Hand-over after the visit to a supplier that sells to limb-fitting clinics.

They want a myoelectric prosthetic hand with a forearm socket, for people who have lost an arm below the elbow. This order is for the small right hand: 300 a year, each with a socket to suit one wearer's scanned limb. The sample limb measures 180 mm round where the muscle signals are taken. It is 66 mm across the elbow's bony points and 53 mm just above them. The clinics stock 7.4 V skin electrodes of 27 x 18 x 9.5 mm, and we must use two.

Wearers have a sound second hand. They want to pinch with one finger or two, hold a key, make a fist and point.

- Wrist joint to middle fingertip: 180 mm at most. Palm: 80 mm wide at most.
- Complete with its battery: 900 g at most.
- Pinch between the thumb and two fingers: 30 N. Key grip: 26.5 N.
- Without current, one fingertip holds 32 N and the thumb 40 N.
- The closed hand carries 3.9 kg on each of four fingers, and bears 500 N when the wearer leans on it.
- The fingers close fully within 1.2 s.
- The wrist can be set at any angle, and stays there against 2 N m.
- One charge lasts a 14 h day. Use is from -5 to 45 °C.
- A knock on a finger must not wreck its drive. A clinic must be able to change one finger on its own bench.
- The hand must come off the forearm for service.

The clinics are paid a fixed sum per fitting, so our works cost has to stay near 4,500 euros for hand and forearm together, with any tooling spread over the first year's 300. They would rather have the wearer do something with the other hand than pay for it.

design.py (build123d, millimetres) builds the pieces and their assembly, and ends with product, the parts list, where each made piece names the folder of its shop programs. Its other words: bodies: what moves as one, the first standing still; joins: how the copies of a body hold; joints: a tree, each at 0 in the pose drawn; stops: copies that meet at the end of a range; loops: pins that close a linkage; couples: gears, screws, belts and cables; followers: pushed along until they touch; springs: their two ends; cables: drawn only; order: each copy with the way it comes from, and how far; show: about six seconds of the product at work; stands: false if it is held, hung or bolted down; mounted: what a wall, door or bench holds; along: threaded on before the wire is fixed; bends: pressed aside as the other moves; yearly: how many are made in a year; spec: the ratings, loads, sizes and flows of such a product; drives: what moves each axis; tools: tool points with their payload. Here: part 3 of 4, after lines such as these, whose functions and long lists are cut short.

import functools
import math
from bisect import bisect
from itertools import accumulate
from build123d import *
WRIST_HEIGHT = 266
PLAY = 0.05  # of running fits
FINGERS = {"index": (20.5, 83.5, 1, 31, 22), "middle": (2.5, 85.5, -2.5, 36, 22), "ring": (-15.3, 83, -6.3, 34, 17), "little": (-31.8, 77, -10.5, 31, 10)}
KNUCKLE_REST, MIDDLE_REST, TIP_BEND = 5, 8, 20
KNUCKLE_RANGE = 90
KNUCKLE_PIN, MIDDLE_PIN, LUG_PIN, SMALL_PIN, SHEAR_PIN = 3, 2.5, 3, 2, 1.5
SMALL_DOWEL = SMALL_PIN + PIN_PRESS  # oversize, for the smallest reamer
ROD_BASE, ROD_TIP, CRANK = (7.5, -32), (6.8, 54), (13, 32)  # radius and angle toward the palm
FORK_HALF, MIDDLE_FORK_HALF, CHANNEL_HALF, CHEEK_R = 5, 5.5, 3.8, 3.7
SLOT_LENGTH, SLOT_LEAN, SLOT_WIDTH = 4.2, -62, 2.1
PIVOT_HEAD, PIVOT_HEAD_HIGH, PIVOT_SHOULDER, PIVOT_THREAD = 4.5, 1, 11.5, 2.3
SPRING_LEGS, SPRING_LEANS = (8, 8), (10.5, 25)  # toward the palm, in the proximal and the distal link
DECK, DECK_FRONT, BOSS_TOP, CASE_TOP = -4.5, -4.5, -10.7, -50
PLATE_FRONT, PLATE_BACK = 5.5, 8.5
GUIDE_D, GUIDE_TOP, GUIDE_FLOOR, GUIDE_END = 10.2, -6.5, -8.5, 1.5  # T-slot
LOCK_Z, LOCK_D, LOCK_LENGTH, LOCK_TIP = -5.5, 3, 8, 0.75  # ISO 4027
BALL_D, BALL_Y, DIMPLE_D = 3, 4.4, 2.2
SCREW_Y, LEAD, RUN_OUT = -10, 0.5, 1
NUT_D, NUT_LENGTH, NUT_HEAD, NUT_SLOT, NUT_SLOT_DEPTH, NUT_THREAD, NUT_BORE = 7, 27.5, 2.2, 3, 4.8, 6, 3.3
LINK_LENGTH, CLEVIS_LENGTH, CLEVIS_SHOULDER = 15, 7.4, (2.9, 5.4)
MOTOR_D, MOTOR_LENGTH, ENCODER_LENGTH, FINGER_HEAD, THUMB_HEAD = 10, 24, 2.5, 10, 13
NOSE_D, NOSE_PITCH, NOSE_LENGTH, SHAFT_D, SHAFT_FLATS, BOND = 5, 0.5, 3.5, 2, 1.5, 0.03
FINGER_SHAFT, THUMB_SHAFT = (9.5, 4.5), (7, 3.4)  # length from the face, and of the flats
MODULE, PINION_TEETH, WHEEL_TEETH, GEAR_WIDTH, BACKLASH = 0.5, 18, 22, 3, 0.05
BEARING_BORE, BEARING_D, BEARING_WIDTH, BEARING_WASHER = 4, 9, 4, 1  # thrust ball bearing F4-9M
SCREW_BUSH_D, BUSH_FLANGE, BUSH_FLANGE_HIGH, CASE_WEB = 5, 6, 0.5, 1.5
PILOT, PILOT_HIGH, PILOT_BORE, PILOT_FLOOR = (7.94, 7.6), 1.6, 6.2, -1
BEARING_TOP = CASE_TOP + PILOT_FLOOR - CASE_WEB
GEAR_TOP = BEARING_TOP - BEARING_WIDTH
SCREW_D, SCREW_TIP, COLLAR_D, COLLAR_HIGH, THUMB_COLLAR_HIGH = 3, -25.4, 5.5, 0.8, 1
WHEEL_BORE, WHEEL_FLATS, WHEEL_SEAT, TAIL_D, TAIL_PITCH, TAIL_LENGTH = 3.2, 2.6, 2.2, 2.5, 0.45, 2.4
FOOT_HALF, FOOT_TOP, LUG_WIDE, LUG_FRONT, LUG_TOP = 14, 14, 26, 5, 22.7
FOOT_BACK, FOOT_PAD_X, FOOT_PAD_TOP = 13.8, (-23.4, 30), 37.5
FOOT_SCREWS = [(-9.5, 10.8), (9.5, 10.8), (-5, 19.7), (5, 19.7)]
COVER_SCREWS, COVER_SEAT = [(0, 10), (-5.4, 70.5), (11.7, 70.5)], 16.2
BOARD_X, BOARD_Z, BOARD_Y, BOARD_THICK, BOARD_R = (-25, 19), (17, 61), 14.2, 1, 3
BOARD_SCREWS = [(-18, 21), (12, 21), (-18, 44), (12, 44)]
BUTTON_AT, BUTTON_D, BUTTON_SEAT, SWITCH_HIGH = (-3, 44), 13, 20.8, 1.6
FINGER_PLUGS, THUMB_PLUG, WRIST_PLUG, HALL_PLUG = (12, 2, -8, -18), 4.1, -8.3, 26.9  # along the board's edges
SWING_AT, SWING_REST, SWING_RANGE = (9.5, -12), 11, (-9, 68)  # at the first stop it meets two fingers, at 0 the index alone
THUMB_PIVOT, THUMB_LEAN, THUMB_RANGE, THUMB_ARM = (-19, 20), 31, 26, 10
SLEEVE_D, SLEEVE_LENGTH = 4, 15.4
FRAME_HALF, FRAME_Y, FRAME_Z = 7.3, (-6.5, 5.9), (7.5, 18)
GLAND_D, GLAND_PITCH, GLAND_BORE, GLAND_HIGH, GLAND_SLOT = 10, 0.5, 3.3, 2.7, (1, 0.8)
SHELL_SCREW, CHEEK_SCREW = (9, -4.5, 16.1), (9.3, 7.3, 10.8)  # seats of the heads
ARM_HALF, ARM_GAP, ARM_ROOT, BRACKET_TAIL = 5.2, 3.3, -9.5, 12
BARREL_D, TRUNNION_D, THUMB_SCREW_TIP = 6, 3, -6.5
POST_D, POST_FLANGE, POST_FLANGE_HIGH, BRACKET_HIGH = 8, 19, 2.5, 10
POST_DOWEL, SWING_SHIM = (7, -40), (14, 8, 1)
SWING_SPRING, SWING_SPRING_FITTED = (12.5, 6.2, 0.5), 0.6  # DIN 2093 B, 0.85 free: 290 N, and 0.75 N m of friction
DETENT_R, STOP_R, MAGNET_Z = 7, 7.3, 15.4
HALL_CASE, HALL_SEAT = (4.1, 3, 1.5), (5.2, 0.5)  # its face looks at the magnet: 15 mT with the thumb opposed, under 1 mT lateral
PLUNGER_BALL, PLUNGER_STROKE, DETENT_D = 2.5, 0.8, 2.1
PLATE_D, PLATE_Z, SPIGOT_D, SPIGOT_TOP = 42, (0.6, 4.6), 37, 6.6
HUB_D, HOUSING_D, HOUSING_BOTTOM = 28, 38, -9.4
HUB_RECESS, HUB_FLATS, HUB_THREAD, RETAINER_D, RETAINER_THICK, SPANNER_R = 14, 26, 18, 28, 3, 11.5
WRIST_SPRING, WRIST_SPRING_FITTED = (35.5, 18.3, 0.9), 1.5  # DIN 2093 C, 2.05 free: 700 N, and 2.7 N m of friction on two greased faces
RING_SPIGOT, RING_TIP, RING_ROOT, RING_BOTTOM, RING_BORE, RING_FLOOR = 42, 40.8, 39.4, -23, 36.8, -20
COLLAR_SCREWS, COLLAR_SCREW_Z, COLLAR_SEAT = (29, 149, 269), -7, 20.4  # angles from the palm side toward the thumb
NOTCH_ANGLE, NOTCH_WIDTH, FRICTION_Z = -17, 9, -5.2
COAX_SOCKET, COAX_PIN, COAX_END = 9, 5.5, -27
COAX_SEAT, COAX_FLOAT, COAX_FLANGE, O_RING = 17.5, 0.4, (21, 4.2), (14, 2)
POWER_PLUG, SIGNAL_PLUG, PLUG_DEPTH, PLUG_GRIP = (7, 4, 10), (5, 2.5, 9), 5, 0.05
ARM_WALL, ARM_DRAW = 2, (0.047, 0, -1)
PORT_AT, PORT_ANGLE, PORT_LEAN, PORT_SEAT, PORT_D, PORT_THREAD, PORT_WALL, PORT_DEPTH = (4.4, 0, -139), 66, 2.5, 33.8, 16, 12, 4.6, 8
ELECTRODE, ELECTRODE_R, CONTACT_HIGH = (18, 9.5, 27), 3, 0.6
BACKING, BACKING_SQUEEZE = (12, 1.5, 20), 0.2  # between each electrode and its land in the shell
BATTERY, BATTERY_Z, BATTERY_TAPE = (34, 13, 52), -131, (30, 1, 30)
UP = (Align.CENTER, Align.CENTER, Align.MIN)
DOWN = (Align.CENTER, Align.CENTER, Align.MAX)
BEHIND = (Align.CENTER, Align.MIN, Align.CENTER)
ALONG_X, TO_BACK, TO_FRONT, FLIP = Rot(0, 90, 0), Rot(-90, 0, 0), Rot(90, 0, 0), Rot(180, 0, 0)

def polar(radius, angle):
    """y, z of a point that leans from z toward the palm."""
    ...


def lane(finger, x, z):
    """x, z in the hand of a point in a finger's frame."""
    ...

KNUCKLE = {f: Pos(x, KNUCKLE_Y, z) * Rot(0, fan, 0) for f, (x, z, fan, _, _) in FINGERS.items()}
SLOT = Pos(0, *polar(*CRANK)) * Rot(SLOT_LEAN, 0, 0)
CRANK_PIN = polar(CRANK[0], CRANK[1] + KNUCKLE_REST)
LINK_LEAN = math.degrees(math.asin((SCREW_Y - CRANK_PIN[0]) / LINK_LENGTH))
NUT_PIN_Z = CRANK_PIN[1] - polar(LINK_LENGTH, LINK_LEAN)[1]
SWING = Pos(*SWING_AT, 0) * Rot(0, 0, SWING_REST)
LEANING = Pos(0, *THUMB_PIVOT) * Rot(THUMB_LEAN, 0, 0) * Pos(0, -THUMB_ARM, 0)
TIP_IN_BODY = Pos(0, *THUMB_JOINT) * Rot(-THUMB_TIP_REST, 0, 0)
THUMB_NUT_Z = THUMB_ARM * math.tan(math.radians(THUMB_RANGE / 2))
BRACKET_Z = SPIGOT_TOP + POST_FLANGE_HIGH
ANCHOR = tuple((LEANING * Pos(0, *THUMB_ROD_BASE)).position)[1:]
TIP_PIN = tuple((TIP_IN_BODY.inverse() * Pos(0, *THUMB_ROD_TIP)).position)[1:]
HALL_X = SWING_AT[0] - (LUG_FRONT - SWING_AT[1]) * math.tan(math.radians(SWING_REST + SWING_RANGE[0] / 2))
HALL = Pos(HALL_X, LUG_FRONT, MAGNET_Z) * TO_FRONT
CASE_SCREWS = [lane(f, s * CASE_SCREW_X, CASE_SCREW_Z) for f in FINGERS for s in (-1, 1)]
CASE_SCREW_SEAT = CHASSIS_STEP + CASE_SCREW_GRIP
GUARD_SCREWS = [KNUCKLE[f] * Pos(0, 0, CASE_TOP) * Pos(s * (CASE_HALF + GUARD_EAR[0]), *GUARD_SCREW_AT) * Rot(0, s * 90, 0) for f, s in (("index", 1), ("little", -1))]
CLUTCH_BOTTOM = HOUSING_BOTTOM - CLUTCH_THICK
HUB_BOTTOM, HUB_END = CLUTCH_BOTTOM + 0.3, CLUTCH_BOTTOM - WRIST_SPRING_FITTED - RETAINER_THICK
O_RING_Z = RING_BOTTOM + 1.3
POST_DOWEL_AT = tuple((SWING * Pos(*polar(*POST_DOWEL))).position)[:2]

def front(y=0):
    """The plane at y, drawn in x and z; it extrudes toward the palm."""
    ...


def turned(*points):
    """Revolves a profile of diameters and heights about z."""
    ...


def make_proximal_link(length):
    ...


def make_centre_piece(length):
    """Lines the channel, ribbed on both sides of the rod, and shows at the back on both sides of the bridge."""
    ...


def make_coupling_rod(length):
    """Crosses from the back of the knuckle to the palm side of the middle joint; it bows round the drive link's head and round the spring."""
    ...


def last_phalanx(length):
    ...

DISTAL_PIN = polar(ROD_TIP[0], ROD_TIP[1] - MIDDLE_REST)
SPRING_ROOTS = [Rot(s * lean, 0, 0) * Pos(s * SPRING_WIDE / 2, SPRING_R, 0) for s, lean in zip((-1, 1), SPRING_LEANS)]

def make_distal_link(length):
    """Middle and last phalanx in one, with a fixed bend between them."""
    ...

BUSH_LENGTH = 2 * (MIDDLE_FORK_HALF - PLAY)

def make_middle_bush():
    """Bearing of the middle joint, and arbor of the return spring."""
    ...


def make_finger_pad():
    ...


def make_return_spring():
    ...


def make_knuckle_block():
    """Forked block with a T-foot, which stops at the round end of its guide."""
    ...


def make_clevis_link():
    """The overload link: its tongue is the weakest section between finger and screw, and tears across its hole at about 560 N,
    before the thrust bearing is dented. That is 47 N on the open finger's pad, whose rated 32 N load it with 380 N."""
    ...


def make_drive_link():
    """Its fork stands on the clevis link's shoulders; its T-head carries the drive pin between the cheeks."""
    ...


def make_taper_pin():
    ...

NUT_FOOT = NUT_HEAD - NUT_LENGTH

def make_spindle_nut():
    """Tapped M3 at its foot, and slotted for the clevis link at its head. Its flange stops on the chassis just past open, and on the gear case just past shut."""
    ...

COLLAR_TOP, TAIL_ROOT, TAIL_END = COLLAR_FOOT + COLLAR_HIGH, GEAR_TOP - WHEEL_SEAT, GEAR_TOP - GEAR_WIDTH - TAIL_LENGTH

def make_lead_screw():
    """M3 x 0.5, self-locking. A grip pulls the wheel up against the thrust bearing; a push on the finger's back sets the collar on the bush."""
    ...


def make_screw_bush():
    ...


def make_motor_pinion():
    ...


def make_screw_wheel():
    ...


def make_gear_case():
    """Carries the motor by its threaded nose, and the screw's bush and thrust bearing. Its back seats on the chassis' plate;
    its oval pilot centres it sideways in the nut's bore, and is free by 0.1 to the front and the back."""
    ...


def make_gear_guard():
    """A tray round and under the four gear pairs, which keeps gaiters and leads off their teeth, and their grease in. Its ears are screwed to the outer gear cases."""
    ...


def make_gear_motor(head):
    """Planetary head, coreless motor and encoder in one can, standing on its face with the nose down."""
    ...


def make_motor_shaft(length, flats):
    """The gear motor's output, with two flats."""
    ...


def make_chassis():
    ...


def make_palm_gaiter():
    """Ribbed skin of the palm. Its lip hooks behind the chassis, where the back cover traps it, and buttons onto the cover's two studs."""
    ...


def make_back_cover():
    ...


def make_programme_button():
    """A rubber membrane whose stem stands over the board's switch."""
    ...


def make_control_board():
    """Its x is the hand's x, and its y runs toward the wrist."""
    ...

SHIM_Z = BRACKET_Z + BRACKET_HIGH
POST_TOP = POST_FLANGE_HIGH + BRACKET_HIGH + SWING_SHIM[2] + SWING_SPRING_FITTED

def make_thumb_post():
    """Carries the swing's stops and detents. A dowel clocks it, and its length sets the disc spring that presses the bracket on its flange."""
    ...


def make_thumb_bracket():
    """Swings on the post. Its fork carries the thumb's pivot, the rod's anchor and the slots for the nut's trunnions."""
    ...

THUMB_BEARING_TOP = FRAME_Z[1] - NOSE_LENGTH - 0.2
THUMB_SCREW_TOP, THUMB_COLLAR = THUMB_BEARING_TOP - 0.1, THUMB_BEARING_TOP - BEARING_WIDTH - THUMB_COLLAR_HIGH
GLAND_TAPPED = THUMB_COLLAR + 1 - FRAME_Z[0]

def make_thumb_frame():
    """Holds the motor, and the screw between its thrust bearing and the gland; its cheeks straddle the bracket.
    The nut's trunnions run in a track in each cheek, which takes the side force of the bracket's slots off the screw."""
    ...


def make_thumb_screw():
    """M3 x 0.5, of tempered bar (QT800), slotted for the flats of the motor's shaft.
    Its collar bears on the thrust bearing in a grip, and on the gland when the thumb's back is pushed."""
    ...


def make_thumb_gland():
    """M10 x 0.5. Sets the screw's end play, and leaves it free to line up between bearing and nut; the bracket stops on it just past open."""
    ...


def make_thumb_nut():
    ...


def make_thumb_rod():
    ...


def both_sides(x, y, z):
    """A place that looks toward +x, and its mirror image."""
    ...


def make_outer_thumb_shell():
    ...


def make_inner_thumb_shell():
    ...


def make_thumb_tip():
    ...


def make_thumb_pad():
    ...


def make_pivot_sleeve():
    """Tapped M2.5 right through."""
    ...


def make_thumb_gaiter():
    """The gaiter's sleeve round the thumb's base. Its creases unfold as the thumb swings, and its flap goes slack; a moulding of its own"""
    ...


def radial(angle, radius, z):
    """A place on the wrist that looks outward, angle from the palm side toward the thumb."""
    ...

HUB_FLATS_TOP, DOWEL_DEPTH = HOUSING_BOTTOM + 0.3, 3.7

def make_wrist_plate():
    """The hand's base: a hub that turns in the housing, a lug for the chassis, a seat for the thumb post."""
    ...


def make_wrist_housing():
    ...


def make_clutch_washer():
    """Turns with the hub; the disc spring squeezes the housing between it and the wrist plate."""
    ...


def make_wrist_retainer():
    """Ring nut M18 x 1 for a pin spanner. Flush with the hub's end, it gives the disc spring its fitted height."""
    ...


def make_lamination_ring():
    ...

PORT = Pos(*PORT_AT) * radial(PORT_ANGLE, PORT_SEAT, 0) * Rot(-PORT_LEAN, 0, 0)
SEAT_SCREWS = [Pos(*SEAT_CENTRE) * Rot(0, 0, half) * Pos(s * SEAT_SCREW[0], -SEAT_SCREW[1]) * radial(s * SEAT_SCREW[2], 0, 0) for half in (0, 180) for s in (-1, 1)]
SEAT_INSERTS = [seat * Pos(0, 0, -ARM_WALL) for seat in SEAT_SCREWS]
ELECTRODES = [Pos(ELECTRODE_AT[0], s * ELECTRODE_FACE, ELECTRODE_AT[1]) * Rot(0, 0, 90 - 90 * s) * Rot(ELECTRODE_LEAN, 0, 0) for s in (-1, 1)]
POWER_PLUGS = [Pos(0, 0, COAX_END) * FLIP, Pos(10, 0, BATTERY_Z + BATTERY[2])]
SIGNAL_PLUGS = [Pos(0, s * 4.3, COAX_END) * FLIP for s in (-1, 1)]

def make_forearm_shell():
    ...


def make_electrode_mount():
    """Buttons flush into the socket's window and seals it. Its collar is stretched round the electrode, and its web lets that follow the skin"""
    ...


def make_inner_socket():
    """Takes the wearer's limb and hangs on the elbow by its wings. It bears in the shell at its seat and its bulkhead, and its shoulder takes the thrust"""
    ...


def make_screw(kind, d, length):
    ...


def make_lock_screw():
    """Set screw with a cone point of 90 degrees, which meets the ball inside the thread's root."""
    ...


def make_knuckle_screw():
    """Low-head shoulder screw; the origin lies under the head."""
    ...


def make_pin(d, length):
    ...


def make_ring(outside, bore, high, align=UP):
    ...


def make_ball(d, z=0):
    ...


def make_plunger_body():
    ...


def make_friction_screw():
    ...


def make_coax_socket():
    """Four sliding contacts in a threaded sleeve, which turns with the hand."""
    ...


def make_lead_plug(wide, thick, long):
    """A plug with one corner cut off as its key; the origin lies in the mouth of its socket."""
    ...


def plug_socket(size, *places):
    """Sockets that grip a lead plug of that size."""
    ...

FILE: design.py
def make_coax_plug():
    """Floats on its O-ring, so that its pin finds the socket. With the hand off it pulls out, and brings its three leads' plugs within reach."""
    bands = [p for z in (-2, -5, -8, -11) for p in ((COAX_PIN, z + 0.3), (COAX_PIN - 0.4, z), (COAX_PIN, z - 0.3))]
    (flange, high), (root, cord), shank = COAX_FLANGE, O_RING, COAX_SEAT - 2 * COAX_FLOAT
    gland = [(size, O_RING_Z + s * 0.65 * cord) for size, s in ((shank, 1), (root + 0.2, 1), (root + 0.2, -1), (shank, -1))]
    with BuildPart() as plug:
        turned((0, 1), (COAX_PIN - 1, 1), (COAX_PIN, 0.5), *bands, (COAX_PIN, RING_FLOOR + high), (flange, RING_FLOOR + high), (flange, RING_FLOOR), (shank, RING_FLOOR),
               *gland, (shank, COAX_END + 0.5), (shank - 1, COAX_END), (0, COAX_END))
        plug_socket(POWER_PLUG, POWER_PLUGS[0])
        plug_socket(SIGNAL_PLUG, *SIGNAL_PLUGS)
    return plug.part


def make_o_ring(bore, cord):
    with BuildPart() as ring:
        Torus((bore + cord) / 2, cord / 2)
    return ring.part


def make_disc_spring(outside, bore, thick, high):
    """As fitted, standing on its rim."""
    with BuildPart() as spring:
        turned((outside, 0), (outside, thick), (bore, high), (bore, high - thick))
    return spring.part


def make_charging_port():
    """A ring of charging contacts round the button of the main switch."""
    with BuildPart() as port:
        turned((0, 2.6), (6, 2.6), (7, 2), (7, 1.2), (11, 1.2), (11.6, 2), (PORT_D - 2, 2), (PORT_D, 0.8), (PORT_D, 0), (PORT_THREAD, 0), (PORT_THREAD, -PORT_DEPTH), (0, -PORT_DEPTH))
    return port.part


def make_nut(d, across_flats, high):
    with BuildPart() as nut:
        with BuildSketch():
            RegularPolygon(across_flats / 2, 6, major_radius=False)
            Circle(d / 2, mode=Mode.SUBTRACT)
        extrude(amount=high)
    return nut.part


def make_electrode():
    """Cased amplifier; its three contacts lie at y = 0, toward the skin."""
    wide, thick, long = ELECTRODE
    with BuildPart() as electrode:
        with BuildSketch(front(thick)):
            RectangleRounded(wide, long, ELECTRODE_R)
        extrude(amount=thick - CONTACT_HIGH)
        chamfer(electrode.faces().sort_by(Axis.Y)[-1].edges(), 1.5)
        with BuildSketch(front(CONTACT_HIGH)), GridLocations(1, 9, 1, 3):
            RectangleRounded(12, 4.5, 1)
        extrude(amount=CONTACT_HIGH)
    return electrode.part


def make_electrode_backing():
    """Stuck to the electrode's back; it bears on the shell, and keeps the contacts proud against the limb."""
    with BuildPart() as backing, Locations((0, ELECTRODE[1])):
        Box(*BACKING, align=BEHIND)
    return backing.part


def make_hall_switch():
    """Lies on its back; it senses through its bevelled face."""
    with BuildPart() as switch:
        Box(*HALL_CASE, align=UP)
        chamfer(switch.edges().filter_by(Axis.Y).group_by(Axis.Z)[-1], 0.7)
    return switch.part


def make_battery():
    with BuildPart() as battery:
        Box(*BATTERY, align=UP)
        fillet(battery.edges().filter_by(Axis.Z), 1.5)
        plug_socket(POWER_PLUG, Pos(0, 0, -BATTERY_Z) * POWER_PLUGS[1])
    return battery.part


def make_battery_tape():
    with BuildPart() as tape:
        Box(*BATTERY_TAPE, align=UP)
    return tape.part


# ---------------------------------------------------------------- places

HAND = Pos(0, 0, WRIST_HEIGHT)
BASE = {f: HAND * KNUCKLE[f] for f in FINGERS}
PROXIMAL = {f: BASE[f] * Rot(KNUCKLE_REST, 0, 0) for f in FINGERS}
MIDDLE = {f: PROXIMAL[f] * Pos(0, 0, FINGERS[f][3]) for f in FINGERS}
DISTAL = {f: MIDDLE[f] * Rot(MIDDLE_REST, 0, 0) for f in FINGERS}
PAD = {f: DISTAL[f] * last_phalanx(FINGERS[f][4]) for f in FINGERS}
SPINDLE = {f: BASE[f] * Pos(0, SCREW_Y, 0) for f in FINGERS}
NUT = {f: SPINDLE[f] * Pos(0, 0, NUT_PIN_Z) for f in FINGERS}
LINK = {f: NUT[f] * Rot(LINK_LEAN, 0, 0) for f in FINGERS}
POST = HAND * SWING
THUMB = POST * LEANING
TIP = THUMB * TIP_IN_BODY
FRICTION = HAND * radial(NOTCH_ANGLE, (HUB_D - PLAY) / 2 - 0.02, FRICTION_Z)
BALL_Z = GUIDE_FLOOR + math.sqrt(BALL_D ** 2 - DIMPLE_D ** 2) / 2
LOCK_Y = BALL_Y + LOCK_Z - BALL_Z - BALL_D / math.sqrt(2) - LOCK_TIP / 2 - LOCK_LENGTH
DETENT_Z = BRACKET_Z + math.sqrt(PLUNGER_BALL ** 2 - DETENT_D ** 2) / 2
BALL_OUT = PLUNGER_STROKE - PLUNGER_BALL / 2
PROXIMALS = {31: "Short", 34: "Medium", 36: "Long"}
DISTALS = {10: "Short", 17: "Medium", 22: "Long"}


def pinned(frame, spot, length):
    """The place of a pin that lies along x, centred on y, z."""
    return frame * Pos(-length / 2, *spot) * ALONG_X


def on_back(spots, y):
    return [HAND * Pos(x, y, z) * TO_BACK for x, z in spots]


def at(frame, x=0, y=0, z=0):
    return [round(v, 4) for v in (frame * Pos(x, y, z)).position]


def way(frame, x=0, y=0, z=0):
    return [round(v, 6) for v in (frame * Pos(x, y, z)).position - frame.position]


def copies(piece, places):
    return [place * piece for place in places]


def sized(make, frames, column, size):
    """Copies of a piece for the fingers that have it in that size."""
    return copies(make(size), [frames[f] for f in FINGERS if FINGERS[f][column] == size])


if __name__ == "__main__":
    bearings = [*(p * Pos(0, 0, BEARING_TOP) for p in SPINDLE.values()), THUMB * Pos(0, 0, THUMB_BEARING_TOP)]
    motors = [p * Pos(0, 0, CASE_TOP) for p in BASE.values()]
    thumb_motor = THUMB * Pos(0, 0, FRAME_Z[1])
    assembly = Compound(children=[
        HAND * make_forearm_shell(),  # Forearm shell-1
        HAND * make_inner_socket(),  # Inner socket-1
        *copies(make_ring(5, 4, 4, DOWN), [HAND * p for p in SEAT_INSERTS]),  # Socket insert
        *copies(make_screw("button", 4, 6), [HAND * p for p in SEAT_SCREWS]),  # Socket screw
        *copies(make_electrode_mount(), [HAND * p for p in ELECTRODES]),  # Electrode mount
        *copies(make_electrode(), [HAND * p for p in ELECTRODES]),  # Electrode
        *copies(make_electrode_backing(), [HAND * p for p in ELECTRODES]),  # Electrode backing
        HAND * Pos(0, 0, BATTERY_Z) * make_battery(),  # Battery-1
        HAND * Pos(0, (BATTERY[1] + BATTERY_TAPE[1]) / 2, BATTERY_Z + 2) * make_battery_tape(),  # Battery tape-1
        HAND * PORT * make_charging_port(),  # Charging port-1
        HAND * PORT * Pos(0, 0, -PORT_WALL) * make_nut(PORT_THREAD, 15, -2),  # Port nut-1
        HAND * make_lamination_ring(),  # Lamination ring-1
        HAND * Pos(0, 0, O_RING_Z) * make_o_ring(*O_RING),  # Plug O-ring-1
        HAND * make_coax_plug(),  # Coaxial plug-1
        *copies(make_lead_plug(*POWER_PLUG), [HAND * p for p in POWER_PLUGS]),  # Power plug
        *copies(make_lead_plug(*SIGNAL_PLUG), [HAND * p for p in SIGNAL_PLUGS]),  # Electrode plug
        HAND * make_wrist_housing(),  # Wrist housing-1
        *copies(make_screw("cap", 2.5, 5), [HAND * radial(a, COLLAR_SEAT, COLLAR_SCREW_Z) for a in COLLAR_SCREWS]),  # Collar screw
        FRICTION * make_friction_screw(),  # Friction screw-1
        FRICTION * make_pin(2, 1.9),  # Friction tip-1
        HAND * make_wrist_plate(),  # Wrist plate-1
        HAND * make_coax_socket(),  # Coaxial socket-1
        HAND * Pos(0, 0, CLUTCH_BOTTOM) * make_clutch_washer(),  # Clutch washer-1
        HAND * Pos(0, 0, CLUTCH_BOTTOM) * FLIP * make_disc_spring(*WRIST_SPRING, WRIST_SPRING_FITTED),  # Wrist disc spring-1
        HAND * Pos(0, 0, HUB_END) * make_wrist_retainer(),  # Wrist retainer-1
        HAND * HALL * Pos(0, 0, -HALL_SEAT[1]) * make_hall_switch(),  # Hall switch-1
        HAND * make_chassis(),  # Chassis-1
        *copies(make_screw("sunk", 3, 8), on_back(FOOT_SCREWS, FOOT_BACK)),  # Foot screw
        HAND * Pos(0, BOARD_Y, 0) * TO_BACK * make_control_board(),  # Control board-1
        *copies(make_screw("cap", 2, 5), on_back(BOARD_SCREWS, BOARD_Y + BOARD_THICK)),  # Board screw
        HAND * make_palm_gaiter(),  # Palm gaiter-1
        HAND * make_back_cover(),  # Back cover-1
        *copies(make_programme_button(), on_back([BUTTON_AT], BUTTON_SEAT)),  # Programme button
        *copies(make_screw("sunk", 2, 6), on_back(COVER_SCREWS, COVER_SEAT)),  # Cover screw
        *copies(make_knuckle_block(), BASE.values()),  # Knuckle block
        *copies(make_lock_screw(), [p * Pos(0, LOCK_Y, LOCK_Z) * TO_FRONT for p in BASE.values()]),  # Lock screw
        *copies(make_ball(BALL_D), [p * Pos(0, BALL_Y, BALL_Z) for p in BASE.values()]),  # Lock ball
        *copies(make_knuckle_screw(), [p * Pos(PIVOT_SHOULDER - FORK_HALF, 0, 0) * ALONG_X for p in PROXIMAL.values()]),  # Knuckle screw
        *sized(make_proximal_link, PROXIMAL, 3, 31),  # Short proximal link
        *sized(make_proximal_link, PROXIMAL, 3, 34),  # Medium proximal link
        *sized(make_proximal_link, PROXIMAL, 3, 36),  # Long proximal link
        *sized(make_centre_piece, PROXIMAL, 3, 31),  # Short centre piece
        *sized(make_centre_piece, PROXIMAL, 3, 34),  # Medium centre piece
        *sized(make_centre_piece, PROXIMAL, 3, 36),  # Long centre piece
        *sized(make_coupling_rod, PROXIMAL, 3, 31),  # Short coupling rod
        *sized(make_coupling_rod, PROXIMAL, 3, 34),  # Medium coupling rod
        *sized(make_coupling_rod, PROXIMAL, 3, 36),  # Long coupling rod
        *sized(make_distal_link, DISTAL, 4, 10),  # Short distal link
        *sized(make_distal_link, DISTAL, 4, 17),  # Medium distal link
        *sized(make_distal_link, DISTAL, 4, 22),  # Long distal link
        *copies(make_finger_pad(), PAD.values()),  # Finger pad
        *copies(make_return_spring(), MIDDLE.values()),  # Return spring
        *copies(make_middle_bush(), [pinned(p, (0, 0), BUSH_LENGTH) for p in MIDDLE.values()]),  # Middle bush
        *copies(make_pin(MIDDLE_PIN, 14), [pinned(p, (0, 0), 14) for p in MIDDLE.values()]),  # Middle pin
        *copies(make_pin(SMALL_DOWEL, 6), [pinned(p, polar(*ROD_BASE), 6) for p in BASE.values()]),  # Rod base pin
        *copies(make_pin(LUG_PIN, 8), [pinned(p, DISTAL_PIN, 8) for p in DISTAL.values()]),  # Rod tip pin
        *copies(make_pin(SMALL_DOWEL, 12), [pinned(p, CRANK_PIN, 12) for p in BASE.values()]),  # Drive pin
        *copies(make_drive_link(), LINK.values()),  # Drive link
        *copies(make_clevis_link(), LINK.values()),  # Clevis link
        *copies(make_ring(SHEAR_PIN, 0.9, 4), [pinned(p, (0, CLEVIS_LENGTH), 4) for p in LINK.values()]),  # Link pin
        *copies(make_taper_pin(), [p * Rot(0, -90, 0) for p in NUT.values()]),  # Taper pin
        *copies(make_spindle_nut(), NUT.values()),  # Spindle nut
        *copies(make_lead_screw(), [p * Rot(0, 0, 180 / WHEEL_TEETH) for p in SPINDLE.values()]),  # Lead screw
        *copies(make_screw_bush(), [p * Pos(0, 0, CASE_TOP + PILOT_FLOOR) for p in SPINDLE.values()]),  # Screw bush
        *copies(make_ring(BEARING_D - 0.2, BEARING_BORE, BEARING_WASHER), [p * Pos(0, 0, -BEARING_WIDTH) for p in bearings]),  # Thrust bearing shaft washer
        *copies(make_ring(BEARING_D, BEARING_BORE + 0.2, BEARING_WIDTH - BEARING_WASHER, DOWN), bearings),  # Thrust bearing
        *copies(make_nut(TAIL_D, 5, 2), [p * Pos(0, 0, GEAR_TOP - GEAR_WIDTH) * FLIP for p in SPINDLE.values()]),  # Tail nut
        *copies(make_screw_wheel(), [p * Pos(0, 0, GEAR_TOP) * Rot(0, 0, 90 + 180 / WHEEL_TEETH) for p in SPINDLE.values()]),  # Screw wheel
        *copies(make_motor_pinion(), [p * Pos(0, 0, GEAR_TOP) * Rot(0, 0, -90) for p in BASE.values()]),  # Motor pinion
        *copies(make_gear_case(), motors),  # Gear case
        *copies(make_screw("cap", 2, 6), on_back(CASE_SCREWS, CASE_SCREW_SEAT)),  # Case screw
        HAND * make_gear_guard(),  # Gear guard-1
        *copies(make_screw("sunk", 2, 5), [HAND * p for p in GUARD_SCREWS]),  # Guard screw
        *copies(make_gear_motor(FINGER_HEAD), motors),  # Finger motor
        *copies(make_motor_shaft(*FINGER_SHAFT), motors),  # Finger motor shaft
        POST * Pos(0, 0, SPIGOT_TOP) * make_thumb_post(),  # Thumb post-1
        HAND * Pos(*POST_DOWEL_AT, SPIGOT_TOP - DOWEL_DEPTH) * make_pin(SMALL_DOWEL, 6),  # Post dowel-1
        POST * Pos(0, 0, SHIM_Z) * make_ring(*SWING_SHIM),  # Swing shim-1
        POST * Pos(0, 0, SHIM_Z + SWING_SHIM[2]) * make_disc_spring(*SWING_SPRING, SWING_SPRING_FITTED),  # Swing disc spring-1
        POST * Pos(0, 0, SPIGOT_TOP + POST_TOP) * make_ring(12, 4.3, 1),  # Post washer-1
        POST * Pos(0, 0, SPIGOT_TOP + POST_TOP + 1) * make_screw("button", 4, 20),  # Post screw-1

        POST * make_thumb_bracket(),  # Thumb bracket-1
        POST * Pos(0, DETENT_R, BRACKET_Z + 0.1) * FLIP * make_plunger_body(),  # Plunger body-1
        POST * Pos(0, DETENT_R, DETENT_Z + BALL_OUT) * FLIP * make_ball(PLUNGER_BALL, BALL_OUT),  # Plunger ball-1
        POST * Pos(0, -STOP_R, SPIGOT_TOP + 0.4) * make_pin(SMALL_DOWEL, 10),  # Stop pin-1
        POST * Pos(0, BRACKET_TAIL, MAGNET_Z) * TO_FRONT * make_pin(3, 2),  # Thumb magnet-1
        pinned(POST, ANCHOR, 10) * make_pin(SMALL_DOWEL, 10),  # Anchor pin-1
        pinned(POST, THUMB_PIVOT, 14) * make_pin(KNUCKLE_PIN, 14),  # Thumb pivot pin-1
        THUMB * make_thumb_frame(),  # Thumb frame-1
        thumb_motor * make_gear_motor(THUMB_HEAD),  # Thumb motor-1
        thumb_motor * make_motor_shaft(*THUMB_SHAFT),  # Thumb motor shaft-1
        THUMB * make_thumb_screw(),  # Thumb lead screw-1
        THUMB * Pos(0, 0, THUMB_COLLAR - PLAY) * make_thumb_gland(),  # Thumb gland-1
        THUMB * Pos(0, 0, THUMB_NUT_Z) * ALONG_X * make_thumb_nut(),  # Thumb nut-1
        THUMB * make_thumb_rod(),  # Thumb rod-1
        pinned(TIP, TIP_PIN, 8) * make_pin(MIDDLE_PIN, 8),  # Thumb rod pin-1
        THUMB * make_outer_thumb_shell(),  # Outer thumb shell-1
        THUMB * make_inner_thumb_shell(),  # Inner thumb shell-1
        *copies(make_screw("sunk", 2, 8), [THUMB * p for p in both_sides(*SHELL_SCREW)]),  # Shell screw
        *copies(make_screw("sunk", 2, 6), [THUMB * p for p in both_sides(*CHEEK_SCREW)]),  # Cheek screw
        TIP * ALONG_X * make_pivot_sleeve(),  # Pivot sleeve-1
        *copies(make_screw("button", 2.5, 5), [TIP * p for p in both_sides(SLEEVE_LENGTH / 2, 0, 0)]),  # Sleeve screw
        TIP * make_thumb_tip(),  # Thumb tip-1
        TIP * make_thumb_pad(),  # Thumb pad-1
        POST * make_thumb_gaiter(),  # Thumb gaiter-1
    ])


# ---------------------------------------------------------------- product

def thread(male, d, pitch, start, end):
    spot = lambda v: list(v) if isinstance(v, tuple) else [0, 0, v]
    return [{"male": male, "d": d, "pitch": pitch, "from": spot(start), "to": spot(end)}]


def made(material, finish, *names, **more):
    return {name: {"folder": name.lower().replace(" ", "_"), "material": material, "finish": finish, **more} for name in names}


def unit(name, material, finish, grams, **more):
    return {"bought": name, "material": material, "finish": finish, "grams": grams, **more}


def dowel(d, length):
    size = f"{d:g} x {length}, oversize" if d == SMALL_DOWEL else f"{d} m6 x {length}, ISO 8734"
    return unit(f"dowel pin {size}, hardened stainless steel", "stainless steel 420", "stainless steel", round(0.0061 * d * d * length, 2))


def of(finger, piece):
    """The name of a finger's copy of a piece."""
    fingers = list(FINGERS)
    if piece[0].isupper():
        return f"{piece}-{fingers.index(finger) + 1}"
    column, sizes = (4, DISTALS) if piece == "distal link" else (3, PROXIMALS)
    alike = [f for f in fingers if FINGERS[f][column] == FINGERS[finger][column]]
    return f"{sizes[FINGERS[finger][column]]} {piece}-{alike.index(finger) + 1}"


def every(piece, count):
    return [f"{piece}-{k + 1}" for k in range(count)]


def joint(name, on, moves, frame, axis=(1, 0, 0), kind="hinge", **more):
    return {"name": name, "type": kind, "on": on, "moves": moves, "at": at(frame), "axis": way(frame, *axis), **more}


def put(names, frame=None, source=None, travel=20, **more):
    step = {"put": [names] if isinstance(names, str) else names, **more}
    return step | {"from": way(frame, *source), "travel": travel} if source else step


RIGHT, LEFT, BACK, PALM, ABOVE, BELOW = (1, 0, 0), (-1, 0, 0), (0, 1, 0), (0, -1, 0), (0, 0, 1), (0, 0, -1)
FINGER_BODIES = {"proximal": ["proximal link", "centre piece", "Knuckle screw", "Middle pin", "Return spring"], "distal": ["distal link", "Finger pad", "Middle bush"],
                 "rod": ["coupling rod", "Rod tip pin"], "link": ["Drive link", "Clevis link", "Link pin", "Drive pin"], "nut": ["Spindle nut", "Taper pin"],
                 "screw": ["Lead screw", "Thrust bearing shaft washer", "Screw wheel", "Tail nut"], "rotor": ["Finger motor shaft", "Motor pinion"]}
FINGER_JOINS = {
    "glue": [("centre piece", "proximal link"), ("Finger pad", "distal link"), ("Motor pinion", "Finger motor shaft")],
    "press": [("Middle pin", "proximal link"), ("Middle bush", "distal link"), ("Rod tip pin", "coupling rod"), ("Rod base pin", "Knuckle block"), ("Drive pin", "Drive link"),
              ("Link pin", "Drive link"), ("Link pin", "Clevis link"), ("Taper pin", "Spindle nut"), ("Screw bush", "Gear case")]}


def finger_joints(f):
    return [joint(f"{f} knuckle", "hand", f"{f} proximal", BASE[f], range=[0, KNUCKLE_RANGE]),
            joint(f"{f} middle joint", f"{f} proximal", f"{f} distal", MIDDLE[f]),
            joint(f"{f} rod", "hand", f"{f} rod", BASE[f] * Pos(0, *polar(*ROD_BASE))),
            joint(f"{f} nut", "hand", f"{f} nut", NUT[f], ABOVE, "slide"),
            joint(f"{f} link", f"{f} proximal", f"{f} link", PROXIMAL[f] * SLOT, ABOVE, "turn-slide", about=way(BASE[f], *RIGHT), range={"slide": [0, SLOT_LENGTH]}),
            joint(f"{f} screw", "hand", f"{f} screw", SPINDLE[f] * Pos(0, 0, BEARING_TOP + CASE_WEB / 2), ABOVE),
            joint(f"{f} rotor", "hand", f"{f} rotor", BASE[f] * Pos(0, 0, CASE_TOP), ABOVE)]


def finger_loops(f):
    axis = way(BASE[f], *RIGHT)
    return [{"between": [f"{f} rod", f"{f} distal"], "at": at(DISTAL[f], 0, *DISTAL_PIN), "axis": axis},
            {"between": [f"{f} link", f"{f} nut"], "at": at(NUT[f]), "axis": axis}]


def finger_couples(f):
    return [{"follows": f"{f} screw", "drive": f"{f} nut", "ratio": -360 / LEAD, "between": [of(f, "Lead screw"), of(f, "Spindle nut")]},
            {"follows": f"{f} rotor", "drive": f"{f} screw", "ratio": -WHEEL_TEETH / PINION_TEETH, "between": [of(f, "Motor pinion"), of(f, "Screw wheel")]}]


def finger_steps(f):
    """A finger is pinned together aside, slid into its guide and locked."""
    step = lambda piece, *how, frame=BASE[f]: put(piece if piece[0] == "@" else of(f, piece), frame, *how)
    tip = [step("distal link"), step("Finger pad", PALM, frame=PAD[f]), step("Return spring", BELOW, frame=MIDDLE[f]), step("Middle bush", RIGHT),
           step("coupling rod", PALM), step("Rod tip pin", RIGHT), step("Knuckle block", BELOW), step("Rod base pin", RIGHT)]
    finger = [step("proximal link"), step("centre piece", PALM, frame=PROXIMAL[f]), {"group": f"{f} tip", "steps": tip}, step(f"@{f} tip", PALM, 30), step("Middle pin", RIGHT),
              step("Knuckle screw", RIGHT), step("Drive link", PALM), step("Drive pin", RIGHT)]
    ball = put(of(f, "Lock ball"), path=[way(BASE[f], 0, 0, LOCK_Z - BALL_Z), way(BASE[f], 0, 12, 0)])
    return [{"group": f"{f} finger", "steps": finger}, step(f"@{f} finger", PALM, 35), ball, step("Lock screw", PALM, 12), step("Clevis link", PALM), step("Link pin", RIGHT, 6)]


def drive_steps(f):
    """A drive is built on its gear case and pushed up into the chassis."""
    step = lambda piece, *how: put(piece if piece[0] == "@" else of(f, piece), BASE[f], *how)
    k = 2 * list(FINGERS).index(f)
    drive = [step("Gear case"), step("Screw bush", ABOVE), step("Lead screw", ABOVE), put([of(f, "Thrust bearing"), of(f, "Thrust bearing shaft washer")], BASE[f], BELOW),
             step("Screw wheel", BELOW), step("Tail nut", BELOW),
             put([of(f, "Finger motor"), of(f, "Finger motor shaft")], BASE[f], ABOVE, 40), step("Motor pinion", BELOW), step("Spindle nut", ABOVE)]
    return [{"group": f"{f} drive", "steps": drive}, step(f"@{f} drive", BELOW, 85), put(every("Case screw", 8)[k:k + 2], HAND, BACK), step("Taper pin", RIGHT, 7.5)]


def lead(d, colour, *runs):
    """A cable through runs of (body, frame, points); a point may be followed by its direction."""
    spot = lambda frame, p: [at(frame, *p[:3]), *(way(frame, *heading) for heading in p[3:])]
    return {"d": d, "finish": f"{colour} plastic", "through": [[name, *spot(frame, p)] for name, frame, points in runs for p in points]}


PLUG_Y, MOTOR_LEAD = BOARD_Y + BOARD_THICK + 1.2, 1.8  # six cores of AWG 28


def finger_lead(f, plug):
    """Lies across the encoder's end, and leaves through the chassis' slot."""
    top = CASE_TOP + FINGER_HEAD + MOTOR_LENGTH + ENCODER_LENGTH + MOTOR_LEAD / 2
    x, z = lane(f, 0, top)
    detour = [(x + 2.6, PLUG_Y - 1.2, z + 1.6), (plug - 2.6, PLUG_Y, z + 1)] if abs(x - plug) > 10 else []
    return lead(MOTOR_LEAD, "grey", ("hand", BASE[f], [(0, 2, top, BACK), (0, PLATE_FRONT, top, BACK)]), ("hand", HAND, [*detour, (plug, PLUG_Y, BOARD_Z[1] - 1, BELOW)]))


def wrist_lead(d, colour, y, pin, *points):
    """From the coaxial socket round the chassis' foot to a pin of the board's inlet."""
    return lead(d, colour, ("hand", HAND, [(0, y, SPIGOT_TOP, ABOVE), *points, (WRIST_PLUG + pin, PLUG_Y, BOARD_Z[0] + 1, ABOVE)]))


def slack(s, radius, z):
    """One turn inside the forearm, which lets the coaxial plug out of the wrist."""
    return [(-s * radius * math.sin(k * math.pi / 4), s * radius * math.cos(k * math.pi / 4), z + k) for k in range(1, 8)]


def service_loop(s):
    """One long turn on the battery's palm side, which lets the socket out of the shell with the battery plugged in."""
    return [(9 + s, -9, -110), (-2, -9, -124 - s, LEFT), (-13 - s, -9.5, -106, ABOVE), (-4, -12.5, -86 + s, RIGHT), (15 + s, -12, -104 + s)]


POLES = ((1, "red"), (-1, "black"))
CABLES = [
    *(finger_lead(f, plug) for f, plug in zip(FINGERS, FINGER_PLUGS)),
    lead(MOTOR_LEAD, "grey", ("thumb", THUMB, [(MOTOR_D / 2, 1.2, 56), (5.9, 1.2, 49, BELOW), (6.4, 1.2, 28, BELOW), (8.25, 1.2, 18.5, BELOW), (8.3, 1.2, 2, BELOW)]),
         ("thumb bracket", POST, [(8.4, -19, 12), (8.5, -8, 14)]),
         ("hand", HAND, [(22, -7.5, 17), (20.5, 1, 14), (17.9, 10.2, 11.2), (13.3, 15.7, 10.3), (THUMB_PLUG, PLUG_Y, BOARD_Z[0] + 1, ABOVE)])),
    lead(0.8, "white", ("hand", HAND, [(HALL_X, LUG_FRONT - 0.5, MAGNET_Z + HALL_CASE[1] / 2, ABOVE), (11.5, 3.4, 20.4), (16.4, 3.8, 16.3), (17.6, 10.1, 13), (19.5, 14.4, 16.3),
                                       (21.7, 15.3, 23.4), (BOARD_X[1] - 1, PLUG_Y - 0.2, HALL_PLUG, LEFT)])),
    wrist_lead(1.2, "red", 1.5, -3, (-8, -0.6, 14.9), (-18.5, 7.3, 12.8), (-14.2, 15.1, 13.2)),
    wrist_lead(1.2, "black", 0, -1, (-6.5, -2.3, 13.9), (-18.4, 8, 11.1), (-13.5, 15.4, 11.9)),
    wrist_lead(0.8, "grey", -1.5, 2, (-6.9, -1.6, 11.9), (-16.4, 8.5, 10.9), (-13.6, 15.6, 9.9)),
    *(lead(1.3, colour, ("forearm", HAND * POWER_PLUGS[1], [(1.5 * s, 0, POWER_PLUG[2] - PLUG_DEPTH, ABOVE), (1.5 * s, -5, 11, PALM), (1.5 * s, -10, 5, BELOW)]),
           ("forearm", HAND, [*service_loop(s), (26.5, s - 7.5, -124, BELOW)]), ("forearm", HAND * PORT, [(2 + s, 5.2, 1 - PORT_DEPTH, PALM)])) for s, colour in POLES),
    *(lead(1.3, colour, ("forearm", HAND * PORT, [(s - 2, 5.2, 1 - PORT_DEPTH, BACK)]),
           ("forearm", HAND, [(24, s - 13, -122, ABOVE), (4 + s, -19, -92), (s, -16, -72, ABOVE), *slack(-1, 13 + s, -62), (s - 2, -8, -48)]),
           ("forearm", HAND * POWER_PLUGS[0], [(1.5 * s, 0, POWER_PLUG[2] - PLUG_DEPTH, BELOW)])) for s, colour in POLES),
    *(lead(1.2, "grey", ("forearm", HAND * place, [(0, 7, ELECTRODE[2] / 2, ABOVE), (0, 6, ELECTRODE[2], ABOVE)]),
           ("forearm", HAND, [(2, s * 27, -118), (0, s * 20, -64, ABOVE), *slack(s, 18, -54), (s * 4, s * 11, -43)]),
           ("forearm", HAND * plug, [(0, 0, SIGNAL_PLUG[2] - PLUG_DEPTH, BELOW)])) for s, place, plug in zip((-1, 1), ELECTRODES, SIGNAL_PLUGS))]


def grip(index, others, thumb, seconds=1, **more):
    return {"move": {**{f"{f} knuckle": index if f == "index" else others for f in FINGERS}, "thumb base": thumb, **more}, "seconds": seconds}


THUMB_STEPS = [
    {"group": "thumb bracket", "steps": [
        put("Thumb bracket-1"), put("Stop pin-1", POST, BELOW), put("Thumb magnet-1", POST, BACK), put(["Plunger body-1", "Plunger ball-1"], POST, ABOVE),
        put("Thumb rod-1", THUMB, ABOVE), put("Anchor pin-1", POST, RIGHT)]},
    put("Thumb frame-1"), put(["Thrust bearing-5", "Thrust bearing shaft washer-5"], THUMB, BELOW), put(["Thumb motor-1", "Thumb motor shaft-1"], THUMB, ABOVE),
    put("Thumb lead screw-1", THUMB, BELOW), put("Thumb gland-1", THUMB, BELOW), put("Thumb nut-1", THUMB, BELOW),
    put("@thumb bracket", THUMB * Rot(-THUMB_RANGE / 2, 0, 0), BACK, 30),
    put("Thumb pivot pin-1", THUMB, RIGHT), put("Thumb tip-1", THUMB, ABOVE), put("Thumb pad-1", TIP, BACK), put("Thumb rod pin-1", THUMB, RIGHT),
    put("Outer thumb shell-1", THUMB, RIGHT), put("Inner thumb shell-1", THUMB, LEFT), put("Pivot sleeve-1", THUMB, RIGHT),
    put(["Shell screw-1", "Cheek screw-1", "Sleeve screw-1"], THUMB, RIGHT), put(["Shell screw-2", "Cheek screw-2", "Sleeve screw-2"], THUMB, LEFT)]
HAND_STEPS = [
    put("Wrist plate-1"), put("Coaxial socket-1", HAND, BELOW), put("Wrist housing-1", HAND, BELOW), put("Clutch washer-1", HAND, BELOW),
    put("Wrist disc spring-1", HAND, BELOW), put("Wrist retainer-1", HAND, BELOW), put(["Friction screw-1", "Friction tip-1"], FRICTION, ABOVE), put("Hall switch-1", HAND, PALM),
    put("Post dowel-1", HAND, ABOVE), put("Thumb post-1", HAND, ABOVE), {"group": "thumb", "steps": THUMB_STEPS}, put("@thumb", HAND, ABOVE, 25),
    put("Swing shim-1", HAND, ABOVE), put("Swing disc spring-1", HAND, ABOVE), put("Post washer-1", HAND, ABOVE), put("Post screw-1", HAND, ABOVE, 25),
    {"group": "palm", "steps": [put("Chassis-1"), *(s for f in reversed(FINGERS) for s in finger_steps(f) + drive_steps(f)),  # each pin goes in before the next finger
                                put("Gear guard-1", Rot(0, (FINGERS["index"][2] + FINGERS["little"][2]) / 2, 0), BELOW, 30),
                                *(put(f"Guard screw-{k}", p, ABOVE) for k, p in enumerate(GUARD_SCREWS, 1))]},
    put("@palm", HAND, ABOVE, 100), put(every("Foot screw", 4), HAND, BACK), put("Control board-1", HAND, BACK), put(every("Board screw", 4), HAND, BACK),
    put("Palm gaiter-1", HAND, PALM, 100), put("Thumb gaiter-1", THUMB, ABOVE, 110), put("Back cover-1", HAND, BACK), put(every("Cover screw", 3), HAND, BACK),
    put("Programme button-1", HAND, BACK)]
ORDER = [
    put("Forearm shell-1"), put("Lamination ring-1", HAND, ABOVE),
    put("Charging port-1", PORT, ABOVE), put("Port nut-1", path=[way(PORT, 0, 0, -20), [0, 0, -90]]),
    {"group": "socket", "steps": [put("Inner socket-1"), *(put(f"Socket insert-{k}", p, ABOVE) for k, p in enumerate(SEAT_SCREWS, 1)),
                                  *(put(f"{piece}-{k}", p, BACK) for k, p in enumerate(ELECTRODES, 1) for piece in ("Electrode mount", "Electrode", "Electrode backing")),
                                  put("Battery tape-1", HAND, PALM), put("Battery-1", HAND, PALM), put("Power plug-2", HAND, ABOVE)]},
    put("@socket", HAND, ARM_DRAW, 140), *(put(f"Socket screw-{k}", p, ABOVE) for k, p in enumerate(SEAT_SCREWS, 1)),
    {"group": "coaxial plug", "steps": [put("Coaxial plug-1"), put("Plug O-ring-1", HAND, BELOW), put(["Power plug-1", *every("Electrode plug", 2)], HAND, BELOW)]},
    put("@coaxial plug", HAND, ABOVE, 40),
    {"group": "hand", "steps": HAND_STEPS}, put("@hand", HAND, ABOVE, 30), *(put(f"Collar screw-{k}", radial(a, 0, 0), ABOVE) for k, a in enumerate(COLLAR_SCREWS, 1))]

GEAR_MOTOR = "coreless DC gear motor 10 x 24, 7.4 V, 20200 rpm, 3.5 mN m/A, 3.35 ohm, with encoder and planetary gearbox "
FINGER_MOTOR, THUMB_MOTOR = GEAR_MOTOR + "8:1, 2530 rpm, 0.041 N m at 1.67 A", GEAR_MOTOR + "25:1, 810 rpm, 0.092 N m at 1.33 A"
THRUST_BEARING = "thrust ball bearing F4-9M, 4 x 9 x 4, grooved, C0 0.64 kN"
NOSE = thread(True, NOSE_D, NOSE_PITCH, 0, -NOSE_LENGTH)
PLUNGER, FRICTION_SCREW = "ball plunger M4 x 9, slot, steel, heavy spring, 12 to 18 N", "set screw with nylon tip M4 x 8, socket 2"
BLACK = "black plastic"

product = {
    "name": "Myoelectric prosthetic hand with forearm socket",
    "yearly": 300,
    "pieces": {
        **made("PA12", "black paint", "Forearm shell", "Inner socket"),
        **made("PA12", BLACK, "Back cover", "Gear guard", "Outer thumb shell", "Inner thumb shell", "Thumb tip",
               *(f"{size} centre piece" for size in PROXIMALS.values()), *(f"{size} distal link" for size in DISTALS.values())),
        **made("silicone", "black rubber", "Palm gaiter", "Thumb gaiter", "Electrode mount"),
        **made("rubber NBR", "black rubber", "Finger pad", "Thumb pad", "Programme button"),
        **made("stainless steel 316", "polished stainless steel", *(f"{size} proximal link" for size in PROXIMALS.values())),
        **made("aluminium 7075-T6", "black anodised", "Thumb rod", "Thumb bracket", *(f"{size} coupling rod" for size in PROXIMALS.values())),
        **made("aluminium 7075-T6", "black anodised", "Thumb frame", threads=thread(False, GLAND_D, GLAND_PITCH, FRAME_Z[0], FRAME_Z[0] + GLAND_TAPPED)),
        **made("aluminium 7075-T6", "aluminium", "Chassis", "Knuckle block", "Gear case"),
        **made("aluminium 7075-T6", "aluminium", "Wrist plate", threads=thread(True, HUB_THREAD, 1, HUB_END, HUB_BOTTOM - 1.5)),
        **made("aluminium 7075-T6", "aluminium", "Wrist retainer", threads=thread(False, HUB_THREAD, 1, 0, RETAINER_THICK)),
        **made("aluminium 6061-T6", "black anodised", "Lamination ring"),
        **made("brass C360", "black paint", "Wrist housing"),
        **made("brass C360", "brass", "Screw wheel", "Clevis link", "Drive link"),
        **made("phosphor bronze", "bronze", "Middle bush", "Screw bush"),
        **made("phosphor bronze", "bronze", "Thumb gland", threads=thread(True, GLAND_D, GLAND_PITCH, 0, -GLAND_HIGH)),
        **made("stainless steel 304", "stainless steel", "Clutch washer"),
        **made("stainless steel 303", "stainless steel", "Taper pin", "Motor pinion", "Thumb post", "Pivot sleeve"),
        **made("stainless spring steel 301", "stainless steel", "Return spring", flexible=True),
        **made("nickel silver", "nickel", "Spindle nut", threads=thread(False, SCREW_D, LEAD, NUT_FOOT, NUT_FOOT + NUT_THREAD)),
        **made("stainless steel 303", "stainless steel", "Lead screw",
               threads=thread(True, SCREW_D, LEAD, SCREW_TIP, COLLAR_TOP + RUN_OUT) + thread(True, TAIL_D, TAIL_PITCH, TAIL_END, GEAR_TOP - GEAR_WIDTH)),
        **made("phosphor bronze", "bronze", "Thumb nut", threads=thread(False, SCREW_D, LEAD, (-BARREL_D / 2, 0, 0), (BARREL_D / 2, 0, 0))),
        **made("stainless steel 420", "stainless steel", "Thumb lead screw", threads=thread(True, SCREW_D, LEAD, THUMB_SCREW_TIP, THUMB_COLLAR - GLAND_HIGH)),
        **made("FR4", "green", "Control board"),
        "Finger motor": unit(FINGER_MOTOR, "steel", "nickel", 15, threads=NOSE),
        "Finger motor shaft": unit(FINGER_MOTOR, "steel", "steel", 0.3),
        "Thumb motor": unit(THUMB_MOTOR, "steel", "blackened steel", 16, threads=NOSE),
        "Thumb motor shaft": unit(THUMB_MOTOR, "steel", "steel", 0.3),
        "Thrust bearing": unit(THRUST_BEARING, "bearing steel 100Cr6", "steel", 0.8),
        "Thrust bearing shaft washer": unit(THRUST_BEARING, "bearing steel 100Cr6", "steel", 0.35),
        "Wrist disc spring": unit("disc spring DIN 2093 C, 35.5 x 18.3 x 0.9, 831 N", "spring steel 51CrV4", "phosphated, dark grey", 5.1, flexible=True),
        "Swing disc spring": unit("disc spring DIN 2093 B, 12.5 x 6.2 x 0.5, 293 N", "spring steel 51CrV4", "phosphated, dark grey", 0.36, flexible=True),
        "Swing shim": unit("shim washer DIN 988, 8 x 14 x 1", "stainless steel", "stainless steel", 0.8),
        "Plug O-ring": unit("O-ring 14 x 2, silicone, 40 Shore A", "silicone", "black rubber", 0.18),
        "Power plug": unit("keyed lead plug, 2 poles, 3 mm pitch, 8.5 A", "plastic", BLACK, 0.5),
        "Electrode plug": unit("keyed lead plug, 3 poles, 1.25 mm pitch", "plastic", BLACK, 0.2),
        "Battery": unit("lithium polymer battery pack 2S, 7.4 V, 1.3 Ah, 7 A, with protection board, fuse, thermistor and keyed socket", "lithium polymer", "blue plastic", 55),
        "Battery tape": unit("double-sided foam tape 30 x 30 x 1", "foam", "grey plastic", 0.6),
        "Charging port": unit("magnetic charging socket with latching main switch, M12, 12 V 7 A", "stainless steel", "stainless steel", 7, threads=thread(True, PORT_THREAD, 0.75, 0, -PORT_DEPTH)),
        "Port nut": unit("panel nut M12 x 0.75", "brass", "nickel", 1.4, threads=thread(False, PORT_THREAD, 0.75, 0, -2)),
        "Electrode": unit("myoelectric skin electrode with amplifier, 27 x 18 x 9.5, 7.4 V", "plastic", "grey plastic", 4.5),
        "Coaxial plug": unit("coaxial wrist plug, 4 poles, 7 A (slip ring)", "plastic", "black plastic", 6),
        "Coaxial socket": unit("coaxial wrist socket, 4 poles, 7 A (slip ring)", "plastic", "black plastic", 4, threads=thread(True, COAX_SOCKET, 0.75, PLATE_Z[0], SPIGOT_TOP)),
        "Hall switch": unit("Hall switch, omnipolar, on at 5 mT, off at 2 mT, flat TO-92 case on a sleeved lead, 3.3 V", "plastic", "black plastic", 0.12),
        "Electrode backing": unit("self-adhesive silicone rubber pad 20 x 12 x 1.5, 30 Shore A", "silicone", "black rubber", 0.4),
        "Lock screw": unit("set screw with cone point ISO 4027 M3 x 8, 45H, socket 1.5", "alloy steel 42CrMo4", "nickel", 0.3, threads=thread(True, LOCK_D, 0.5, 0, 1 - LOCK_LENGTH)),
        "Plunger body": unit(PLUNGER, "mild steel", "blackened steel", 0.67, threads=thread(True, 4, 0.7, -9, 0)),
        "Plunger ball": unit(PLUNGER, "hardened steel", "hardened steel", 0.064),
        "Friction screw": unit(FRICTION_SCREW, "stainless steel", "stainless steel", 0.5, threads=thread(True, 4, 0.7, 1, 8)),
        "Friction tip": unit(FRICTION_SCREW, "pa66", "white nylon", 0.007),
        "Knuckle screw": unit("low-head shoulder screw 3 x 11.5, M2, class 10.9, thread lock", "alloy steel 42CrMo4", "nickel", 0.8,
                              threads=thread(True, 2, 0.4, -PIVOT_SHOULDER, -PIVOT_SHOULDER - PIVOT_THREAD)),
        "Link pin": unit("slotted spring pin ISO 8752 1.5 x 4, martensitic stainless, 1.58 kN in double shear", "stainless steel 420", "stainless steel", 0.03, flexible=True),
        **{name: {"bought": size, "finish": "stainless steel"} for name, size in {
            "Collar screw": "ISO4762 M2.5x5", "Socket screw": "ISO7380 M4x6", "Sleeve screw": "ISO7380 M2.5x5", "Lock ball": "BALL 3"}.items()},
        "Post washer": unit("large washer ISO7093 M4, 12 x 1", "stainless steel", "stainless steel", 0.8),
        **{name: {"bought": size} for size, names in {
            "ISO10642 M2x8": ["Shell screw"], "ISO10642 M2x6": ["Cover screw", "Cheek screw"], "ISO10642 M2x5": ["Guard screw"], "ISO10642 M3x8": ["Foot screw"],
            "ISO4762 M2x6": ["Case screw"], "ISO7380 M4x20": ["Post screw"], "ISO4032 M2.5": ["Tail nut"], "INSERT M4x4": ["Socket insert"],
            "ISO4762 M2x5": ["Board screw"], "MAGNET 3x2": ["Thumb magnet"]}.items() for name in names},
        "Rod base pin": dowel(SMALL_DOWEL, 6), "Rod tip pin": dowel(LUG_PIN, 8), "Middle pin": dowel(MIDDLE_PIN, 14),
        "Thumb pivot pin": dowel(KNUCKLE_PIN, 14), "Thumb rod pin": dowel(MIDDLE_PIN, 8), "Post dowel": dowel(SMALL_DOWEL, 6),
        "Drive pin": dowel(SMALL_DOWEL, 12), "Stop pin": dowel(SMALL_DOWEL, 10), "Anchor pin": dowel(SMALL_DOWEL, 10),
    },
    "bodies": {
        "forearm": ["Forearm shell-1"],
        "hand": ["Wrist plate-1", "Coaxial socket-1", "Wrist retainer-1", "Hall switch-1", "Chassis-1", "Control board-1", "Palm gaiter-1", "Back cover-1", "Programme button-1",
                 "Clutch washer-1", "Wrist disc spring-1", "Thumb post-1", "Post dowel-1", "Swing shim-1", "Swing disc spring-1", "Post washer-1", "Post screw-1",
                 *every("Foot screw", 4), *every("Board screw", 4), *every("Cover screw", 3), "Gear guard-1", *every("Guard screw", 2),
                 *every("Case screw", 8), *(name for piece in ("Knuckle block", "Lock screw", "Lock ball", "Rod base pin", "Gear case", "Finger motor", "Screw bush", "Thrust bearing")
                                            for name in every(piece, 4))],
        **{f"{f} {name}": [of(f, piece) for piece in pieces] for f in FINGERS for name, pieces in FINGER_BODIES.items()},
        "thumb bracket": ["Thumb bracket-1", "Plunger body-1", "Stop pin-1", "Thumb magnet-1", "Anchor pin-1"],
        "detent ball": ["Plunger ball-1"],
        "thumb": ["Thumb frame-1", "Thumb motor-1", "Thrust bearing-5", "Thumb gland-1", "Thumb pivot pin-1", "Outer thumb shell-1", "Inner thumb shell-1", "Pivot sleeve-1", "Thumb gaiter-1",
                  *every("Shell screw", 2), *every("Cheek screw", 2), *every("Sleeve screw", 2)],
        "thumb tip": ["Thumb tip-1", "Thumb pad-1"],
        "thumb rod": ["Thumb rod-1", "Thumb rod pin-1"],
        "thumb nut": ["Thumb nut-1"],
        "thumb screw": ["Thumb lead screw-1", "Thumb motor shaft-1", "Thrust bearing shaft washer-5"],
    },
    "joins": [  # between metals, glue is retaining compound; every screw in metal is set with thread lock
        *([of(f, a), of(f, b), how] for f in FINGERS for how, pairs in FINGER_JOINS.items() for a, b in pairs),
        ["Lamination ring-1", "Forearm shell-1", "glue"], ["Battery-1", "Battery tape-1", "glue"], ["Battery tape-1", "Inner socket-1", "glue"],
        ["Hall switch-1", "Wrist plate-1", "glue"], *([f"Electrode backing-{k}", f"Electrode-{k}", "glue"] for k in (1, 2)),
        *([name, "Inner socket-1", "press"] for name in every("Socket insert", 4)),  # set hot
        *(join for k in (1, 2) for join in ([f"Electrode mount-{k}", "Inner socket-1", "snap"], [f"Electrode-{k}", f"Electrode mount-{k}", "press"])),
        ["Plug O-ring-1", "Lamination ring-1", "press"], ["Plug O-ring-1", "Coaxial plug-1", "press"], ["Power plug-2", "Battery-1", "press"],
        *([name, "Coaxial plug-1", "press"] for name in ("Power plug-1", *every("Electrode plug", 2))),
        ["Palm gaiter-1", "Chassis-1", "snap"], ["Palm gaiter-1", "Back cover-1", "snap"], ["Programme button-1", "Back cover-1", "glue"],
        ["Thumb gaiter-1", "Outer thumb shell-1", "snap"],  # its root and flap are bonded to the palm gaiter with silicone, and stay there; only its cuff goes with the thumb
        ["Stop pin-1", "Thumb bracket-1", "press"], ["Anchor pin-1", "Thumb bracket-1", "press"], ["Thumb magnet-1", "Thumb bracket-1", "glue"],
        ["Post dowel-1", "Wrist plate-1", "press"], ["Thumb pivot pin-1", "Thumb frame-1", "press"], ["Thumb rod pin-1", "Thumb rod-1", "press"],
        ["Thumb pad-1", "Thumb tip-1", "glue"],
    ],
    "joints": [
        joint("wrist", "forearm", "hand", HAND, ABOVE, holds_by=["Clutch washer-1", "Wrist housing-1"]),
        *(j for f in FINGERS for j in finger_joints(f)),
        joint("thumb swing", "hand", "thumb bracket", POST * Pos(0, 0, BRACKET_Z + BRACKET_HIGH / 2), ABOVE, range=list(SWING_RANGE), holds_by=["Swing shim-1", "Thumb bracket-1"]),
        joint("detent", "thumb bracket", "detent ball", POST * Pos(0, DETENT_R, DETENT_Z), ABOVE, "slide", range=[0, PLUNGER_STROKE]),
        joint("thumb base", "thumb bracket", "thumb", POST * Pos(0, *THUMB_PIVOT), LEFT, range=[0, THUMB_RANGE]),
        joint("thumb end joint", "thumb", "thumb tip", TIP, LEFT),
        joint("thumb rod", "thumb bracket", "thumb rod", POST * Pos(0, *ANCHOR), LEFT),
        joint("thumb nut", "thumb", "thumb nut", THUMB * Pos(0, 0, THUMB_NUT_Z), ABOVE, "slide"),
        joint("thumb screw", "thumb", "thumb screw", THUMB * Pos(0, 0, THUMB_COLLAR - 1), ABOVE),
    ],
    "stops": [{"joint": "thumb swing", "at": end, "between": ["Stop pin-1", "Thumb post-1"]} for end in SWING_RANGE],
    "loops": [
        *(loop for f in FINGERS for loop in finger_loops(f)),
        {"between": ["thumb rod", "thumb tip"], "at": at(TIP, 0, *TIP_PIN), "axis": way(TIP, *RIGHT)},
        {"between": ["thumb bracket", "thumb nut"], "type": "slot", "at": at(THUMB, 0, 0, THUMB_NUT_Z), "axis": way(THUMB, *RIGHT),
         "along": way(THUMB * Rot(-THUMB_RANGE / 2, 0, 0), *BACK)},
    ],
    "couples": [
        *(couple for f in FINGERS for couple in finger_couples(f)),
        {"follows": "thumb screw", "drive": "thumb nut", "ratio": -360 / LEAD, "between": ["Thumb lead screw-1", "Thumb nut-1"]},
    ],
    "bends": [  # the two gaiters are one skin; the sleeve's flap folds against these pieces as the thumb swings
        ["Thumb gaiter-1", f"{name}-1"] for name in ("Palm gaiter", "Chassis", "Gear case", "Gear guard", "Guard screw", "Wrist plate")],
    "followers": [{"joint": "detent", "between": ["Plunger ball-1", "Thumb post-1"], "toward": -1},
                  *({"joint": f"{f} link.slide", "between": [of(f, "Drive pin"), of(f, "proximal link")], "toward": -1} for f in FINGERS)],  # the spring pushes the finger, not the pin
    "springs": [{"copy": of(f, "Return spring"), "from": [f"{f} proximal", at(MIDDLE[f] * SPRING_ROOTS[0], z=-SPRING_LEGS[0])],
                 "to": [f"{f} distal", at(MIDDLE[f] * SPRING_ROOTS[1], z=SPRING_LEGS[1])]} for f in FINGERS],
    "drives": [  # peak, at the bridges' current limit and with PTFE grease on the threads: 180 N of thrust on the crank's mean 11.7 mm, and 340 N on the thumb's 10 mm
        # Rated is a quarter of that, and the screws hold without current.
        # A finger's torque runs from 1.7 to 2.4 N m over its stroke; the motor shuts it, and the return spring opens it as the nut runs back
        *({"joint": f"{f} knuckle", "by": [of(f, "Finger motor"), of(f, "Finger motor shaft")], "rated": 0.52, "peak": 2.1, "speed": 85} for f in FINGERS),
        {"joint": "thumb base", "by": ["Thumb motor-1", "Thumb motor shaft-1"], "rated": 0.85, "peak": 3.4, "speed": 38},
    ],
